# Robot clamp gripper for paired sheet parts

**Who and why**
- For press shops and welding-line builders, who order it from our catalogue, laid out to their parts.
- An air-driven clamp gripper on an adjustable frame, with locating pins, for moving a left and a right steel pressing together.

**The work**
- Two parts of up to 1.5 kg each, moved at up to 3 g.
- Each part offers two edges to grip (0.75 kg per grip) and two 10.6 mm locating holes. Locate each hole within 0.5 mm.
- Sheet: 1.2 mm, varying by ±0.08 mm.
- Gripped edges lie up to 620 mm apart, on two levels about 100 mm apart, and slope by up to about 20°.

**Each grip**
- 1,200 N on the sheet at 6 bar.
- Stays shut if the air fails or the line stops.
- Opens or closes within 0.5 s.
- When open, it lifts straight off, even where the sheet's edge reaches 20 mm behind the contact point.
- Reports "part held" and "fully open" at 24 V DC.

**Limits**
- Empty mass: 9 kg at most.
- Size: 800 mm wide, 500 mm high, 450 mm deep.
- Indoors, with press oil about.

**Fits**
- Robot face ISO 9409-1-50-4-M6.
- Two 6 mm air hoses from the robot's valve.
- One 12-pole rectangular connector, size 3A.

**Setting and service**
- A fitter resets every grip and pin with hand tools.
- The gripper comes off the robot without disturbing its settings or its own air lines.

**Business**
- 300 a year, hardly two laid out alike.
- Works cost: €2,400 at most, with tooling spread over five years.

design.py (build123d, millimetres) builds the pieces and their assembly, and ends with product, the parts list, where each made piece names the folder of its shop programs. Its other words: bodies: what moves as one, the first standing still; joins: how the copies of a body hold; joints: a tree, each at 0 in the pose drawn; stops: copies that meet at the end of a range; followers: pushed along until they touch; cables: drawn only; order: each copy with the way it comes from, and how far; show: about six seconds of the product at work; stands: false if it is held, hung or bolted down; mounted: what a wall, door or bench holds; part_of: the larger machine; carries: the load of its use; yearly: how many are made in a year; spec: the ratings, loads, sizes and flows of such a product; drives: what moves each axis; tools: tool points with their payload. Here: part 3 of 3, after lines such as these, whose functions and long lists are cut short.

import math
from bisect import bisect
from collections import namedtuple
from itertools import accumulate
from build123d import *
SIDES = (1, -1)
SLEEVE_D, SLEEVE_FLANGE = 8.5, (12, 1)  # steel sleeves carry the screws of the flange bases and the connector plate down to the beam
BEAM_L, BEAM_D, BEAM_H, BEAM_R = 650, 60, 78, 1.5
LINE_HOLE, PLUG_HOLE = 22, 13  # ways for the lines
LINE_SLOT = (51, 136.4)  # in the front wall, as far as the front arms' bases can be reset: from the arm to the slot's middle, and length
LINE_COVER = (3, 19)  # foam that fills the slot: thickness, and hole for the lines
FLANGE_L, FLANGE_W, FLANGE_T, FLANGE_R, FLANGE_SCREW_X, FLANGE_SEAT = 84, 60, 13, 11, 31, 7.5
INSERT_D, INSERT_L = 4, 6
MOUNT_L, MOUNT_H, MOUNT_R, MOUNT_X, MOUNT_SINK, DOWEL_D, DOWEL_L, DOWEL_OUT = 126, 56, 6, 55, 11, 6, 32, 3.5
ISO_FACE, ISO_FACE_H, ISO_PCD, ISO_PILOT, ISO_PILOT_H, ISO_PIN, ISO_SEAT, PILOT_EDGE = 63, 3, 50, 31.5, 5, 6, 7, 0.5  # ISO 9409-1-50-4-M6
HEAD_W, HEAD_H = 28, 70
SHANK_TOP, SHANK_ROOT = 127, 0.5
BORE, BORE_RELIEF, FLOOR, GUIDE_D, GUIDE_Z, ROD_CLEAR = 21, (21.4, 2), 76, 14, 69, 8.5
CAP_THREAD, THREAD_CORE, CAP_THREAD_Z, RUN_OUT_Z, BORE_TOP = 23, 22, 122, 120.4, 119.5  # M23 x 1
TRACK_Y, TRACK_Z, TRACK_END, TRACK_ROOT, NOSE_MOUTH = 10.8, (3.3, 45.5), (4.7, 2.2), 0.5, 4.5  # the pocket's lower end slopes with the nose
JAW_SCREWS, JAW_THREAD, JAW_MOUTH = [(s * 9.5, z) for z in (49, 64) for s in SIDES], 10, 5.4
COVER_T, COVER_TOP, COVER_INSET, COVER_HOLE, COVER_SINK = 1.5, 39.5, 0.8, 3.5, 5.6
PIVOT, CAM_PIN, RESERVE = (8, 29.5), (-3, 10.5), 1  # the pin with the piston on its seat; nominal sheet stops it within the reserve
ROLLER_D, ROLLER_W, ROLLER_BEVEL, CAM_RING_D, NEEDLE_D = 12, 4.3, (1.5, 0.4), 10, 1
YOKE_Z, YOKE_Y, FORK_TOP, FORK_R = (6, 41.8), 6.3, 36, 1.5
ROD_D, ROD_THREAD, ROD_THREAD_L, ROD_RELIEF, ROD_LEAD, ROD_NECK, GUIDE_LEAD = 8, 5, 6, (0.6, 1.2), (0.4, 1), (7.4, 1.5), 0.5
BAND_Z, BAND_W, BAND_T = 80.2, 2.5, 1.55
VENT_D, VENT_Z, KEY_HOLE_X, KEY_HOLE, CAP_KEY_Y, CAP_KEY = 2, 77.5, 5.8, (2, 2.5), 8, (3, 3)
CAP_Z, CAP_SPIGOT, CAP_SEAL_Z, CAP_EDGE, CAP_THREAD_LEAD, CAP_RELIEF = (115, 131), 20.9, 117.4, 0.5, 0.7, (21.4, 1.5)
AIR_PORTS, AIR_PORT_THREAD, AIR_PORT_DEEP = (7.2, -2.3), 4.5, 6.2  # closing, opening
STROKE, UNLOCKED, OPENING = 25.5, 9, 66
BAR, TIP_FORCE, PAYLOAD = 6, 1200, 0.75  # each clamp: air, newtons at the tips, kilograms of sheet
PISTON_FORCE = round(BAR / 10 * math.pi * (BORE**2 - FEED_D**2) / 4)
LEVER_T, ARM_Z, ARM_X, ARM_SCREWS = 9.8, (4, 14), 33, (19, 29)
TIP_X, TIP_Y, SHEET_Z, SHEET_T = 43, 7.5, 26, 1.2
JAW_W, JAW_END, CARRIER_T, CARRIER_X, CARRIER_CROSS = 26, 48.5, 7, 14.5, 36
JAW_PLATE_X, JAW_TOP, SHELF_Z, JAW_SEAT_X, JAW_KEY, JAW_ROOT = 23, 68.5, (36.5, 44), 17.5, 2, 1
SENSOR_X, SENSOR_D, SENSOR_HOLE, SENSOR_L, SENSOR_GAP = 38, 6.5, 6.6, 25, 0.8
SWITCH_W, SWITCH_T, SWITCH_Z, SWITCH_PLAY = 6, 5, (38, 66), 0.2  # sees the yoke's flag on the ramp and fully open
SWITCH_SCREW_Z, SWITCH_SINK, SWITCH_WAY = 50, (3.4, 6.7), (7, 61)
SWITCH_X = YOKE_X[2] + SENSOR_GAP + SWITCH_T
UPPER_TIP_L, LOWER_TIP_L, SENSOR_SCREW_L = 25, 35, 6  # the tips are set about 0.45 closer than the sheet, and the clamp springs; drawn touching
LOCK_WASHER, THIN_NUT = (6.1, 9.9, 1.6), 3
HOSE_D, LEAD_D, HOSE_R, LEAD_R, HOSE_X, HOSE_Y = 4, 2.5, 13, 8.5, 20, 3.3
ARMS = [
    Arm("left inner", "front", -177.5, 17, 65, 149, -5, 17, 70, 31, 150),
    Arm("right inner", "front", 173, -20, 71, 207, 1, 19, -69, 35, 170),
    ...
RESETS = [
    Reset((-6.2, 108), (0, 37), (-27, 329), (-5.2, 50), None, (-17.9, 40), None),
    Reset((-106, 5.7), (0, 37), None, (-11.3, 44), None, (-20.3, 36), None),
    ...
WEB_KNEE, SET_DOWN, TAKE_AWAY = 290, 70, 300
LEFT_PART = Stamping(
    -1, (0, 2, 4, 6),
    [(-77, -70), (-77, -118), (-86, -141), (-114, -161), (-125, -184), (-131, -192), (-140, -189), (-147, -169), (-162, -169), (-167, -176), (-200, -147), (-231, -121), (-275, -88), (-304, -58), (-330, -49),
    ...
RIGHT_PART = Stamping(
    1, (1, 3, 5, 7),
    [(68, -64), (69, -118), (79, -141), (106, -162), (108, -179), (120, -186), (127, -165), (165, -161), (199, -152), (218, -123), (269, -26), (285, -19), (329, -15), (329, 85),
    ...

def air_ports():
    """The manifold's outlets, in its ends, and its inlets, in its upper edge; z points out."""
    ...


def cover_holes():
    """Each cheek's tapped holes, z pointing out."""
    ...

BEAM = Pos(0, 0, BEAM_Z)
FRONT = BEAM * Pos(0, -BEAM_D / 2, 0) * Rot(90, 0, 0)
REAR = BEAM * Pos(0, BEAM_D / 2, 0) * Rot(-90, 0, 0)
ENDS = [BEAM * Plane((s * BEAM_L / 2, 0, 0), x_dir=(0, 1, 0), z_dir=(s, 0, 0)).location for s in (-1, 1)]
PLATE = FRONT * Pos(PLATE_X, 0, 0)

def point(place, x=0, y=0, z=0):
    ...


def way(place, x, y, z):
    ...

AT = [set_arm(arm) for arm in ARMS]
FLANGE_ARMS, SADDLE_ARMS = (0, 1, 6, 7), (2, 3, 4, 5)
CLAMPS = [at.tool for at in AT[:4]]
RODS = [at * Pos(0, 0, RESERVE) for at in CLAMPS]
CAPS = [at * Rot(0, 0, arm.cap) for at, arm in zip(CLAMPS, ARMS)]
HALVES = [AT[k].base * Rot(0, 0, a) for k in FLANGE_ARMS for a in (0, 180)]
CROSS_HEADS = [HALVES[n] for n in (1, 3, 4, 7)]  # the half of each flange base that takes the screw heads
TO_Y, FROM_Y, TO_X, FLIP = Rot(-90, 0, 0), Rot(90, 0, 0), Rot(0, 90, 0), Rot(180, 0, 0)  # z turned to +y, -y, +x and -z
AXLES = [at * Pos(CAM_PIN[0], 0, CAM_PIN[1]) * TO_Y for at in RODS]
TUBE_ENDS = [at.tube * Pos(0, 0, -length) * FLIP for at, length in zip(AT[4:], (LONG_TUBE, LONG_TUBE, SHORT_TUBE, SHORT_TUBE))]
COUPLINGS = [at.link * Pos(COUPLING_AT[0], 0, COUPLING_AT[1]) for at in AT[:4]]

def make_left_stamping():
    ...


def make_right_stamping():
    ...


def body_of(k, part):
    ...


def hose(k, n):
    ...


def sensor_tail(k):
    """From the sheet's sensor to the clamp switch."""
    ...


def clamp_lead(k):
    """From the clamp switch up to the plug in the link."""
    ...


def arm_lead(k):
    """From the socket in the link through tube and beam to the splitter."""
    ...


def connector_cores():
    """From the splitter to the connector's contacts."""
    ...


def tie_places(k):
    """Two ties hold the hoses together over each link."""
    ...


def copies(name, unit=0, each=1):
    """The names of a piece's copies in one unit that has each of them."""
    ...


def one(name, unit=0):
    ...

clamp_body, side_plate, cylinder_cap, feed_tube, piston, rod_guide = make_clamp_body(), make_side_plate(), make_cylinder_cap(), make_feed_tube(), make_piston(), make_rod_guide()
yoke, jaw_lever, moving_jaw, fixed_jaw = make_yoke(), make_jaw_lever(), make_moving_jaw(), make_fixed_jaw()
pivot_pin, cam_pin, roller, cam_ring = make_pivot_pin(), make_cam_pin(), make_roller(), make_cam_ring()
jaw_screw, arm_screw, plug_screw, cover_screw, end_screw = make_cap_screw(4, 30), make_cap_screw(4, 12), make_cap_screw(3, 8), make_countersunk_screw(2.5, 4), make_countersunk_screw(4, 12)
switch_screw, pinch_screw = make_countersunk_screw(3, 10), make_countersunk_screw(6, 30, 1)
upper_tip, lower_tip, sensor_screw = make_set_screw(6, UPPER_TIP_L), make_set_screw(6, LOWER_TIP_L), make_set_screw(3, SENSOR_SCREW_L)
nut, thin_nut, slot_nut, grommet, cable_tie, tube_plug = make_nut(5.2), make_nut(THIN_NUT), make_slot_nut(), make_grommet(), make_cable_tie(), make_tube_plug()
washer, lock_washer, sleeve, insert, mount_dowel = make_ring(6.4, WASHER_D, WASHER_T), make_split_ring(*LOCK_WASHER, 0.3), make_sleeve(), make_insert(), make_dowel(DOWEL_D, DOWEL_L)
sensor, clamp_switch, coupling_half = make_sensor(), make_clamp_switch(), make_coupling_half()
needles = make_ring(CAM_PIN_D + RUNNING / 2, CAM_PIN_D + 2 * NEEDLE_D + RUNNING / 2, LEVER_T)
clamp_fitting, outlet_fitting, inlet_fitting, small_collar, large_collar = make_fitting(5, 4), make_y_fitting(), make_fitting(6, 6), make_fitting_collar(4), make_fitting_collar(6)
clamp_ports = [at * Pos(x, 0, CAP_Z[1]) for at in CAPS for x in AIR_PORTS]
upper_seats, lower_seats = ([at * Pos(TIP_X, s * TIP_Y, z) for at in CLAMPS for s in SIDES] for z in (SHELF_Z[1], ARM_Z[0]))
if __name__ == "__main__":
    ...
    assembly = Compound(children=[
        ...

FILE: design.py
        *[at * clamp_fitting for at in clamp_ports],  # Clamp fitting
        *[at * small_collar for at in clamp_ports],  # Clamp collar
        *[at * yoke for at in RODS],  # Yoke
        *[at * cam_pin for at in AXLES],  # Cam pin
        *[at * Pos(0, 0, -LEVER_T / 2) * needles for at in AXLES],  # Needle set
        *[at * cam_ring for at in AXLES],  # Cam ring
        *[at * Pos(0, 0, s * (YOKE_Y + TRACK_Y) / 2) * roller for at in AXLES for s in SIDES],  # Roller
        *[at * jaw_lever for at in CLAMPS],  # Jaw lever
        *[at * Pos(PIVOT[0], 0, PIVOT[1]) * TO_Y * pivot_pin for at in CLAMPS],  # Pivot pin
        *[at * Rot(0, 0, 90 + 90 * s) * Pos(0, -HEAD_W / 2, 0) * FROM_Y * side_plate for at in CLAMPS for s in SIDES],  # Side plate
        *[at * hole * Pos(0, 0, COVER_T) * cover_screw for at in CLAMPS for hole in cover_holes()],  # Side screw
        *[at * fixed_jaw for at in CLAMPS],  # Fixed jaw
        *[at * Pos(JAW_SEAT_X, y, z) * TO_X * jaw_screw for at in CLAMPS for y, z in JAW_SCREWS],  # Jaw screw
        *[at * moving_jaw for at in CLAMPS],  # Moving jaw
        *[at * Pos(x, 0, ARM_Z[0] - CARRIER_T) * FLIP * arm_screw for at in CLAMPS for x in ARM_SCREWS],  # Arm screw
        *[at * Pos(TIP_X, s * TIP_Y, SHEET_Z + SHEET_T / 2 + UPPER_TIP_L) * upper_tip for at in CLAMPS for s in SIDES],  # Upper tip
        *[at * lock_washer for at in upper_seats],  # Upper washer
        *[at * Pos(0, 0, LOCK_WASHER[2]) * thin_nut for at in upper_seats],  # Upper nut
        *[at * Pos(TIP_X, s * TIP_Y, SHEET_Z - SHEET_T / 2 - LOWER_TIP_L) * FLIP * lower_tip for at in CLAMPS for s in SIDES],  # Lower tip
        *[at * lock_washer for at in lower_seats],  # Lower washer
        *[at * Pos(0, 0, LOCK_WASHER[2]) * thin_nut for at in lower_seats],  # Lower nut
        *[at * Pos(SENSOR_X, 0, SHEET_Z + SHEET_T / 2 + SENSOR_GAP) * sensor for at in CLAMPS],  # Sensor
        *[at * Pos(SENSOR_X + SENSOR_D / 2 + SENSOR_SCREW_L, 0, sum(SHELF_Z) / 2) * TO_X * sensor_screw for at in CLAMPS],  # Sensor screw
        *[at * clamp_switch for at in CLAMPS],  # Clamp switch
        *[at * Pos(JAW_PLATE_X, 0, SWITCH_SCREW_Z) * TO_X * switch_screw for at in CLAMPS],  # Switch screw
        *[at * FLIP * coupling_half for at in COUPLINGS],  # Lead plug
        *[at * coupling_half for at in COUPLINGS],  # Lead socket
        *[at * cable_tie for k in range(4) for at in tie_places(k)],  # Cable tie
        Pos(0, 0, 0) * make_left_stamping(),  # Left stamping-1
        Pos(0, 0, 0) * make_right_stamping(),  # Right stamping-1
    ])


# ---------------------------------------------------------------- product
def made(name, material, finish, threads=()):
    return {name: {"folder": name.lower().replace(" ", "_"), "material": material, "finish": finish, **({"threads": list(threads)} if threads else {})}}


def thread(male, d, pitch, start, end):
    return {"male": male, "d": d, "pitch": pitch, "from": list(start), "to": list(end)}


def bought(names, what, finish, **more):
    return {name: {"bought": what, "finish": finish, **more} for name in names}


def fitting(name, d, tube, grams, form="straight, hexagon socket"):
    what = f"compact push-in pneumatic fitting M{d}, {tube} mm tube, {form}, 10 bar"
    return {**bought([f"{name} fitting"], what, "nickel", material="brass", grams=grams, threads=[thread(True, d, 0.8 if d == 5 else 1, (0, 0, 0), (0, 0, -3.5))]),
            **bought([f"{name} collar"], what, "black plastic", material="pom", grams=0.1)}


POLYMER, BLACK, STEEL = "PA6-GF30", "#38383a plastic", "blackened steel"
ALLOY, CASE_STEEL, SILVER, BLACK_ANODISED = "alloy steel 42CrMo4", "case-hardening steel 16MnCr5", "anodised aluminium", "#303032 anodised"
CONNECTOR = "rectangular connector size 3A, angled bulkhead housing with locking lever, 12 poles and earth, 10 A, the 24 V DC inlet"
COUPLING = "M5 sensor coupling, 4 poles, keyed, 1 A, plug and socket moulded on their leads"
PIECES = {
    **made("Beam", "aluminium 6063-T6", SILVER), **made("End cap", POLYMER, BLACK), **made("Robot adapter", "aluminium 6061-T6", SILVER), **made("Connector plate", POLYMER, BLACK),
    **made("Manifold", "aluminium 6061-T6", SILVER),
    **made("Flange strip", "mild steel S235", "zinc steel"), **made("Saddle strip", "mild steel S235", "zinc steel"),
    **made("Flange half", POLYMER, BLACK), **made("Saddle", POLYMER, BLACK), **made("Saddle cap", POLYMER, BLACK), **made("Link", POLYMER, BLACK),
    **made("Front tube", "aluminium 6063-T6", SILVER), **made("Rear tube", "aluminium 6063-T6", SILVER), **made("Long tube", "aluminium 6063-T6", SILVER), **made("Short tube", "aluminium 6063-T6", SILVER),
    **made("Ball", "aluminium 6061-T6", BLACK_ANODISED), **made("Locating pin", "acetal (POM)", "#bcc6ea plastic"),
    **made("Clamp body", CASE_STEEL, STEEL, [thread(False, CAP_THREAD, 1, (0, 0, SHANK_TOP), (0, 0, CAP_THREAD_Z))]),
    **made("Cylinder cap", "aluminium 6061-T6", BLACK_ANODISED, [thread(True, CAP_THREAD, 1, (0, 0, CAP_THREAD_Z), (0, 0, SHANK_TOP - CAP_RELIEF[1]))]),
    **made("Piston", "stainless steel 303", "stainless steel", [thread(True, ROD_THREAD, 0.8, (0, 0, YOKE_Z[1] - ROD_THREAD_L), (0, 0, YOKE_Z[1] - ROD_RELIEF[1]))]),
    **made("Yoke", ALLOY, STEEL, [thread(False, ROD_THREAD, 0.8, (0, 0, YOKE_Z[1]), (0, 0, FORK_TOP))]),
    **made("Feed tube", "stainless steel 304", "stainless steel"), **made("Rod guide", "phosphor bronze", "bronze"), **made("Jaw lever", CASE_STEEL, STEEL),
    **{name: piece for each in ("Pivot pin", "Cam pin", "Cam ring", "Roller") for name, piece in made(each, "bearing steel 100Cr6", STEEL).items()},
    **made("Moving jaw", ALLOY, STEEL), **made("Fixed jaw", "steel C45", STEEL), **made("Side plate", "stainless steel 304", "stainless steel"),
    **bought(["Flange screw", "Plate screw", "Adapter screw"], "ISO4762 M6x16", STEEL), **bought(["Robot screw"], "ISO4762 M6x16", STEEL, hosted=True), **bought(["Cross screw", "Manifold screw"], "ISO4762 M6x20", STEEL),
    **bought(["Pinch screw"], "countersunk socket screw DIN 7991 M6 x 30", "zinc steel", material="steel", grams=6.9, threads=[thread(True, 6, 1, (0, 0, -3), (0, 0, -30))]),
    **bought(["Link screw"], "ISO4762 M6x30", STEEL), **bought(["Saddle screw"], "ISO4762 M6x35", STEEL), **bought(["Jaw screw"], "ISO4762 M4x30", STEEL), **bought(["Arm screw"], "ISO4762 M4x12", STEEL),
    **bought(["Connector screw"], "ISO4762 M3x8", STEEL), **bought(["End screw"], "ISO10642 M4x12", STEEL), **bought(["Side screw"], "ISO10642 M2.5x4", STEEL), **bought(["Switch screw"], "ISO10642 M3x10", STEEL),
    **bought(["Upper tip"], f"ISO4026 M6x{UPPER_TIP_L}", STEEL), **bought(["Lower tip"], f"ISO4026 M6x{LOWER_TIP_L}", STEEL), **bought(["Sensor screw"], f"ISO4026 M3x{SENSOR_SCREW_L}", STEEL),
    **bought(["Cross nut", "Pinch nut", "Link nut"], "ISO4032 M6", STEEL), **bought(["Upper nut", "Lower nut"], "ISO4035 M6", STEEL), **bought(["Threaded insert"], f"INSERT M3x{INSERT_L}", "brass"),
    **bought(["Saddle washer", "Link washer"], "ISO7089 M6", STEEL),
    **bought(["Upper washer", "Lower washer"], "spring lock washer M6, DIN 7980, square section, 6.1 x 9.9 x 1.6", "zinc steel", material="zinc steel", grams=0.5),
    **bought(["Flange sleeve", "Plate sleeve"], f"headed compression limiter for M6, knurled, {SLEEVE_D} x {FLANGE_SEAT}, steel", "zinc steel", material="steel", grams=1.8),
    **bought(["Slot nut"], "T-slot nut for profile, slot 6, M6, drop-in with ball, steel", "zinc steel", material="mild steel", grams=6.1, threads=[thread(False, 6, 1, (0, 0, 0.9), (0, 0, -5))]),
    **{name: {"bought": f"hardened dowel pin {d} m6 x {length}, steel, ISO 8734", "material": "hardened steel, 60 HRC", "finish": "ground steel", "grams": round(d * d * length * 0.00617, 1)}
       for name, d, length in (("Mount dowel", DOWEL_D, DOWEL_L), ("Flange dowel", ISO_PIN, 16))},
    **bought(["Needle set"], f"set of 18 needle rollers {NEEDLE_D} x {LEVER_T}, DIN 5402", "ground steel", material="hardened bearing steel 100Cr6, 62 HRC", grams=1.1),
    **bought(["Guide band"], f"piston guide strip {BAND_W} x {BAND_T}, PTFE with bronze, cut for a {BORE} mm bore", "brown plastic", material="PTFE", grams=0.6, flexible=True),
    **bought(["Piston seal", "Cap seal"], "ORING 17x2", "black rubber", material="rubber NBR"), **bought(["Rod seal"], "ORING 8x1.5", "black rubber", material="rubber NBR"),
    **bought(["Feed seal"], "ORING 4x2", "black rubber", material="rubber NBR"),
    **fitting("Clamp", 5, 4, 3), **fitting("Outlet", 6, 4, 9, "swivel Y with two outlets"), **fitting("Inlet", 6, 6, 4.5),
    **bought(["Grommet"], "rubber grommet for a 16 mm hole, 16 x 12, 2 mm panel", "black rubber", material="rubber", grams=1.2, flexible=True),
    **bought(["Slot cover"], f"closed-cell nitrile foam {LINE_COVER[0]} mm thick, die cut to fill a slot {LINE_SLOT[1]} x {LINE_HOLE}", "black rubber", material="rubber NBR", grams=1.5, flexible=True),
    **bought(["Tube plug"], "ribbed end plug for tube 25 x 2, flat head", "black plastic", material="polyethylene", grams=2.5, flexible=True),
    **bought(["Cable tie"], "cable tie 2.5 x 100, nylon, 80 N", "black plastic", material="pa66", grams=0.2, flexible=True),
    **bought(["Sensor"], "inductive proximity sensor 6.5 mm, 1.5 mm range, PNP, 24 V 10 mA, with cable", STEEL, material="stainless steel", grams=4),
    **bought(["Clamp switch"], "inductive clamp switch 6 x 5 x 28 with two sensing points, 1.5 mm range, PNP, 24 V 20 mA, with cable", "black plastic", material="PBT", grams=2.5,
             threads=[thread(False, 3, 0.5, (SWITCH_X, 0, SWITCH_SCREW_Z), (SWITCH_X - SWITCH_T, 0, SWITCH_SCREW_Z))]),
    **bought(["Lead plug", "Lead socket"], COUPLING, "black plastic", material="TPU", grams=1.5),
    **bought(["Splitter"], "moulded sensor splitter, four leads of 4 cores to 10 single cores, with strain relief, 24 V 1 A", "black plastic", material="TPU", grams=4),
    **bought(["Connector housing"], CONNECTOR, "#d6d6d6 paint", material="zinc", grams=40), **bought(["Connector lever"], CONNECTOR, "zinc steel", material="steel", grams=6),
    **bought(["Connector insert"], CONNECTOR, "grey plastic", material="PC", grams=8), **bought(["Connector stud"], CONNECTOR, "zinc steel", material="steel", grams=0.2),
    **bought(["Left stamping"], "pressed steel body part, left (the workpiece)", "zinc steel", material="steel", grams=700, prop=True),
    **bought(["Right stamping"], "pressed steel body part, right (the workpiece)", "zinc steel", material="steel", grams=460, prop=True),
}
TUBES = [one(name, n) for name in ("Front tube", "Rear tube", "Long tube", "Short tube") for n in (0, 1)]

TOOLS = [one(name, n) for name in ("Clamp body", "Locating pin") for n in range(4)]
SLOT_NUTS = copies("Slot nut", 0, 6) + copies("Flange strip", 0, 8) + copies("Saddle strip", 0, 8)
STAMPINGS, WORK = ["Left stamping-1", "Right stamping-1"], ["left stamping", "right stamping"]
EMPTY, OPEN = dict.fromkeys(WORK, TAKE_AWAY), STROKE - RESERVE


def put(names, place, direction, travel):
    return {"put": names if isinstance(names, list) else [names], "from": [round(v, 5) for v in way(place, *direction)], "travel": travel}


def group(name, first, *steps):
    return {"group": name, "steps": [{"put": [first]}, *steps]}


X, Y, Z = (1, 0, 0), (0, 1, 0), (0, 0, 1)
MX, MY, MZ = (-1, 0, 0), (0, -1, 0), (0, 0, -1)


def frame_steps():
    outlets, inlets = ([REAR * at for at in ports] for ports in air_ports())
    return [{"put": ["Beam-1"]}, put(SLOT_NUTS, BEAM, X, BEAM_L + 20), put(copies("Slot cover", 0, 2), FRONT, Z, 10), put(copies("Grommet", 0, 2), REAR, Z, 10),
            group("manifold", "Manifold-1", put(copies("Mount dowel", 0, 2), REAR, Z, 30),
                  *(put([one("Outlet fitting", n), *copies("Outlet collar", n, 2)], at, Z, 10) for n, at in enumerate(outlets)),
                  *(put([one("Inlet fitting", n), one("Inlet collar", n)], at, Z, 20) for n, at in enumerate(inlets))),
            put("@manifold", REAR, Z, 30), put(copies("Manifold screw", 0, 4), REAR, Z, 30),
            group("plate", "Connector plate-1", put(copies("Plate sleeve", 0, 2), PLATE, MZ, 10), put(copies("Threaded insert", 0, 2), PLATE, Z, 10)),
            put("@plate", PLATE, Z, 20), put(copies("Plate screw", 0, 2), PLATE, Z, 30), put("Splitter-1", PLATE, Z, 25)]


def closing_steps():
    return [put([one(f"Connector {part}") for part in ("housing", "lever", "insert", "stud")], PLATE, Z, 30), put(copies("Connector screw", 0, 2), PLATE, Z, 30),
            *(step for n, at in enumerate(ENDS) for step in (put(one("End cap", n), at, Z, 20), put(copies("End screw", n, 2), at, Z, 20))),
            group("adapter", "Robot adapter-1", put("Flange dowel-1", REAR, Z, 20), put(copies("Robot screw", 0, 4), REAR, MZ, 25)),
            put("@adapter", REAR, Z, 30), put(copies("Adapter screw", 0, 4), REAR, Z, 30)]


def base_steps(k):
    at, name = AT[k].base, ARMS[k].name + " base"
    if k in FLANGE_ARMS:
        n = FLANGE_ARMS.index(k)
        halves, heads = copies("Flange half", n, 2), CROSS_HEADS[n]
        return [group(name, TUBES[k], put(halves[0], at, Y, 30), put(halves[1], at, MY, 30), put(copies("Cross nut", n, 2), heads, MY, 30), put(copies("Cross screw", n, 2), heads, Y, 40),
                      put(copies("Flange sleeve", n, 4), at, MZ, 10)),
                put("@" + name, at, Z, 30), put(copies("Flange screw", n, 4), at, Z, 30)]
    n = SADDLE_ARMS.index(k)
    return [group(name, one("Saddle", n), put(copies("Pinch nut", n, 2), at, MZ, 20), put(TUBES[k], at, Z, 30), put(one("Saddle cap", n), at, Z, 30), put(copies("Pinch screw", n, 2), at, Z, 30)),
            put("@" + name, at, Z, 30), put(copies("Saddle washer", n, 4), at, Z, 12), put(copies("Saddle screw", n, 4), at, Z, 45)]


def link_steps(k):
    at, name = AT[k].link, ARMS[k].name + " link"
    return [group(name, one("Link", k), put(one("Ball", k), at, Z, 100), put(copies("Link nut", k, 2), at, MY, 20), put(copies("Link washer", k, 2), at, Y, 12), put(copies("Link screw", k, 2), at, Y, 40)),
            put("@" + name, at, MZ, 60)]


def clamp_steps(k):
    at, name = CLAMPS[k], ARMS[k].name
    rollers, plates, screws = copies("Roller", k, 2), copies("Side plate", k, 2), copies("Side screw", k, 4)
    return [group(name + " cam", one("Jaw lever", k), put(one("Cam ring", k), at, Y, 15), put(one("Needle set", k), at, Y, 15), put(one("Yoke", k), at, Z, 35), put(one("Cam pin", k), at, Y, 25),
                  *(put(rollers[n], at, side, 15) for n, side in enumerate((Y, MY)))),
            group(name + " guide", one("Rod guide", k), put(one("Rod seal", k), at, Z, 10)),
            group(name + " piston", one("Piston", k), put(one("Guide band", k), at, MZ, 10), put(one("Piston seal", k), at, Z, 10), put(one("Feed seal", k), at, Z, 10)),
            group(name + " cap", one("Cylinder cap", k), put(one("Cap seal", k), at, MZ, 10), put(one("Feed tube", k), at, MZ, 10)),
            group(name + " fixed jaw", one("Fixed jaw", k), put(one("Clamp switch", k), at, MX, 10), put(one("Switch screw", k), at, X, 35)),
            group(name + " clamp", one("Clamp body", k), put(f"@{name} cam", at, X, 40), put(one("Pivot pin", k), at, Y, 35),
                  *(step for n, side in enumerate((Y, MY)) for step in (put(plates[n], at, side, 10), put(screws[2 * n:2 * n + 2], at, side, 10))),
                  put(f"@{name} guide", at, Z, 60), put(f"@{name} piston", at, Z, 95), put(f"@{name} cap", at, Z, 50),
                  *(put([one("Clamp fitting", 2 * k + n), one("Clamp collar", 2 * k + n)], at, Z, 20) for n in (0, 1)),
                  put(f"@{name} fixed jaw", at, X, 15), put(copies("Jaw screw", k, 4), at, X, 40), put(one("Sensor", k), at, Z, 50), put(one("Sensor screw", k), at, X, 12),
                  put(copies("Upper tip", k, 2), at, Z, 30), put(copies("Upper washer", k, 2), at, Z, 12), put(copies("Upper nut", k, 2), at, Z, 12)),
            put(f"@{name} clamp", at, MZ, 80), put([one("Lead plug", k), one("Lead socket", k)], AT[k].link, Z, 50)]


def jaw_steps(k):
    at, name = CLAMPS[k], ARMS[k].name + " jaw"
    return [group(name, one("Moving jaw", k), put(copies("Lower tip", k, 2), at, MZ, 40), put(copies("Lower washer", k, 2), at, Z, 30), put(copies("Lower nut", k, 2), at, Z, 30)),
            put("@" + name, at, MZ, 40), put(copies("Arm screw", k, 2), at, MZ, 25)]


# Screws go in with thread locker. Those that pinch the polyamide take 2 N m, which puts 20 MPa under a washer and under 40 on a nut or a bare head,
# and holds a tube against twice its load; those on sleeves take 6 N m. Hoses and leads are drawn in once the arms are set, before connector and end caps close
# the beam. The adapter is bolted to the robot, and the finished gripper to it. The stampings really enter the open jaws; here the jaws are fitted under them
ORDER = [*frame_steps(), *(step for k in range(8) for step in base_steps(k)), *(put(one("Tube plug", n), at, Z, 20) for n, at in enumerate(TUBE_ENDS)),
         *(step for k in range(8) for step in link_steps(k)), *(put(TOOLS[k], AT[k].tool, MZ, 60) for k in range(4, 8)), *(step for k in range(4) for step in clamp_steps(k)),
         *(put(name, BEAM, MZ, 120) for name in STAMPINGS), *(step for k in range(4) for step in jaw_steps(k)),
         {"put": copies("Cable tie", 0, 8), "in_place": "tied"}, *closing_steps()]

BODIES, JOINTS, FOLLOWERS, STOPS, DRIVES = {"frame": ["Beam-1"]}, [], [], [], []
JOINS = [["Flange dowel-1", "Robot adapter-1", "press"], *([name, "Manifold-1", "press"] for name in copies("Mount dowel", 0, 2)), *([name, "Beam-1", "snap"] for name in copies("Grommet", 0, 2)),
         *([name, "Beam-1", "press"] for name in copies("Slot cover", 0, 2)),
         *([name, "Connector plate-1", "press"] for name in copies("Threaded insert", 0, 2) + copies("Plate sleeve", 0, 2)),
         *([name, one("Flange half", n), "press"] for n in range(len(HALVES)) for name in copies("Flange sleeve", n, 2))]


def several(unit, **counts):
    return [name for piece, each in counts.items() for name in copies(piece.replace("_", " "), unit, each)]


def collar_joint(name, on, at, axis, slide, turn, pair):
    """Slides and turns once its screw is slackened."""
    return {"name": name, "type": "turn-slide", "on": on, "moves": name, "at": point(at), "axis": way(at, *axis), "range": {"slide": slide, **({"turn": turn} if turn else {})},
            "comes_out": True, "lifted": True, "holds_by": pair, "after": EMPTY}


for k, (arm, at, reset) in enumerate(zip(ARMS, AT, RESETS)):
    base, tube, link, shank = (body_of(k, part) for part in ("base", "tube", "link", "shank"))
    if k in FLANGE_ARMS:
        n = FLANGE_ARMS.index(k)
        BODIES[base] = several(n, Flange_half=2, Flange_screw=4, Flange_sleeve=4, Cross_screw=2, Cross_nut=2, Flange_strip=2)
    else:
        n = SADDLE_ARMS.index(k)
        BODIES[base] = several(n, Saddle=1, Saddle_cap=1, Saddle_screw=4, Saddle_washer=4, Pinch_screw=2, Pinch_nut=2, Saddle_strip=2)
    BODIES[tube], BODIES[link], BODIES[shank] = [TUBES[k]], several(k, Link=1, Link_screw=2, Link_washer=2, Link_nut=2, Ball=1), [TOOLS[k]]
    JOINS += [[one("Link", k), one("Ball", k), how] for how in ("clamp", "snap")]
    if k >= len(CLAMPS):
        BODIES[tube] += copies("Tube plug", k - len(CLAMPS))
        JOINS += [[*BODIES[tube], "press"]]
    JOINTS += [{"name": base, "type": "slide", "on": "frame", "moves": base, "at": point(at.base), "axis": X, "range": reset.base, "holds_by": [BODIES[base][-1], "Beam-1"], "after": EMPTY, "lifted": True},
               collar_joint(tube, base, at.tube, Z if k < 4 else MZ, reset.tube_slide, reset.tube_turn, [BODIES[base][0], TUBES[k]]),
               collar_joint(link, tube, at.link, MZ, reset.link_slide, reset.link_turn, [one("Link", k), TUBES[k]]),
               collar_joint(shank, link, at.ball, MZ, reset.shank_slide, reset.shank_turn, [one("Ball", k), TOOLS[k]])]
for k, at in enumerate(CLAMPS):
    shank, rod, jaw = (body_of(k, part) for part in ("shank", "piston", "jaw"))
    BODIES[body_of(k, "link")] += several(k, Cable_tie=2, Lead_plug=1, Lead_socket=1)
    BODIES[shank] += several(k, Rod_guide=1, Rod_seal=1, Cylinder_cap=1, Cap_seal=1, Feed_tube=1, Clamp_fitting=2, Clamp_collar=2, Pivot_pin=1, Side_plate=2, Side_screw=4,
                             Fixed_jaw=1, Jaw_screw=4, Upper_tip=2, Upper_washer=2, Upper_nut=2, Sensor=1, Sensor_screw=1, Clamp_switch=1, Switch_screw=1)
    BODIES[rod] = several(k, Piston=1, Piston_seal=1, Guide_band=1, Feed_seal=1, Yoke=1, Cam_pin=1, Needle_set=1, Cam_ring=1, Roller=2)
    BODIES[jaw] = several(k, Jaw_lever=1, Moving_jaw=1, Arm_screw=2, Lower_tip=2, Lower_washer=2, Lower_nut=2)
    JOINS += [[one(a, k), one(b, k), "press"] for a, b in (("Rod guide", "Clamp body"), ("Feed tube", "Cylinder cap"), ("Pivot pin", "Clamp body"), ("Cam pin", "Yoke"))]
    JOINTS += [{"name": rod, "type": "slide", "on": shank, "moves": rod, "at": point(at, z=FLOOR), "axis": way(at, *Z), "range": [-RESERVE, OPEN]},
               {"name": jaw, "type": "hinge", "on": shank, "moves": jaw, "at": point(at, PIVOT[0], 0, PIVOT[1]), "axis": way(at, *Y)}]
    FOLLOWERS += [{"joint": jaw, "between": [one("Jaw lever", k), one("Cam ring", k)], "pushed": True}]
    STOPS += [{"joint": rod, "at": end, "between": [one("Piston", k), one(name, k)]} for end, name in ((-RESERVE, "Rod guide"), (OPEN, "Cylinder cap"))]
    DRIVES += [{"joint": rod, "by": [one("Clamp body", k), one("Piston", k)], "rated": PISTON_FORCE, "peak": PISTON_FORCE, "speed": 100}]
for name, work, part in zip(STAMPINGS, WORK, (LEFT_PART, RIGHT_PART)):
    BODIES[work] = [name]
    JOINTS += [{"name": work, "type": "slide", "on": "frame", "moves": work, "at": point(AT[part.arms[2]].tool), "axis": MZ, "range": [0, TAKE_AWAY], "comes_out": True, "lifted": True,
                "after": {body_of(n, name): end for n in part.arms[:2] for name, end in (("piston", OPEN), ("jaw", OPENING))}, "holds_by": [one("Lower tip", 2 * part.arms[0]), name]}]

# Supply: filtered air at 6 bar from a bistable 5/2 valve on the robot enters the manifold's two galleries, and a closing (blue) and an opening (black)
# 4 mm hose run to each clamp, 16 cm3 a cycle. 24 V DC, 0.12 A, from the robot's fused I/O comes through the connector: poles 1 and 2 are 24 V and 0 V,
# which the splitter shares out to four leads of four cores. Each clamp gives two PNP signals: gripped (poles 3 to 6), its sheet's sensor in series with
# the clamp switch's point on the ramp, and open (poles 7 to 10). The robot moves off on the first, and lifts off the sheet on the second.
# A stop leaves the valve as it stands; if the air fails or is dumped, the wedges stay locked.
CABLES = [*({"d": d, "finish": finish, "through": line(k, *n)} for k in range(4)
            for d, finish, line, *n in ((HOSE_D, "#35b4e8 plastic", hose, 0), (HOSE_D, "black plastic", hose, 1), *((LEAD_D, "black rubber", lead) for lead in (sensor_tail, clamp_lead, arm_lead)))),
          {"d": LEAD_D, "finish": "black rubber", "through": connector_cores()}]
PISTONS = [body_of(k, "piston") for k in range(4)]
SHEET_FORCE = round(3 * 9.81 * PAYLOAD)  # at 3 g
SWING_TORQUE, LOCKED_TORQUE = (force * (TIP_X - PIVOT[0]) for force in (SHEET_FORCE, TIP_FORCE))  # all along the stroke, and locked
FEEDS = [{"of": "air", "bar": BAR, "in": point(REAR * inlet, z=-4), "out": point(REAR * outlet, z=-4), "bore": 2.5} for outlet, inlet in zip(*air_ports())]
CHAMBERS = [{"of": "air", "bar": BAR, "in": point(CAPS[0], x, 0, CAP_Z[1] - 4), "out": point(CLAMPS[0], BORE / 2 - 2, 0, z), "bore": 1.5} for x, z in zip(AIR_PORTS, (CAP_Z[0] - 10, VENT_Z))]

product = {
    "name": "Ultralight pneumatic clamp gripper",
    "yearly": 300,
    "pieces": PIECES, "bodies": BODIES, "joins": JOINS, "joints": JOINTS, "followers": FOLLOWERS, "stops": STOPS, "drives": DRIVES, "cables": CABLES, "order": ORDER,
    "tools": [{"on": one("Fixed jaw", k), "at": point(at, TIP_X, 0, SHEET_Z), "payload_kg": PAYLOAD} for k, at in enumerate(CLAMPS)],
    "show": [{"move": dict.fromkeys(names, to), "seconds": seconds, "steady": names is PISTONS}
             for names, to, seconds in ((PISTONS, UNLOCKED, 0.25), (PISTONS, OPEN, 2.2), (WORK, SET_DOWN, 0.8), (WORK, 0, 0.8), (PISTONS, UNLOCKED, 2.2), (PISTONS, 0, 0.25))],
    "stands": False, "mounted": ["Robot adapter-1"], "part_of": "industrial robot",
    "carries": [{"on": [one("Fixed jaw", k)], "newtons": SHEET_FORCE} for k in range(4)],
    "spec": {"grams": 8000,
             "volts": 24, "mates": [["Robot adapter-1", f"PCD {ISO_PCD}"]], "flows": FEEDS + CHAMBERS,
             "work": [{"drive": PISTONS[0], "by": "fluid", "out": body_of(0, "jaw"), "travel": OPENING, "newtons": SWING_TORQUE, "rated": PISTON_FORCE}],
             "loads": [{"in": "Clamp body-1", "bar": BAR}, {"in": "Manifold-1", "bar": BAR}, {"joint": body_of(0, "jaw"), "newton_metres": LOCKED_TORQUE / 1000}]},
}
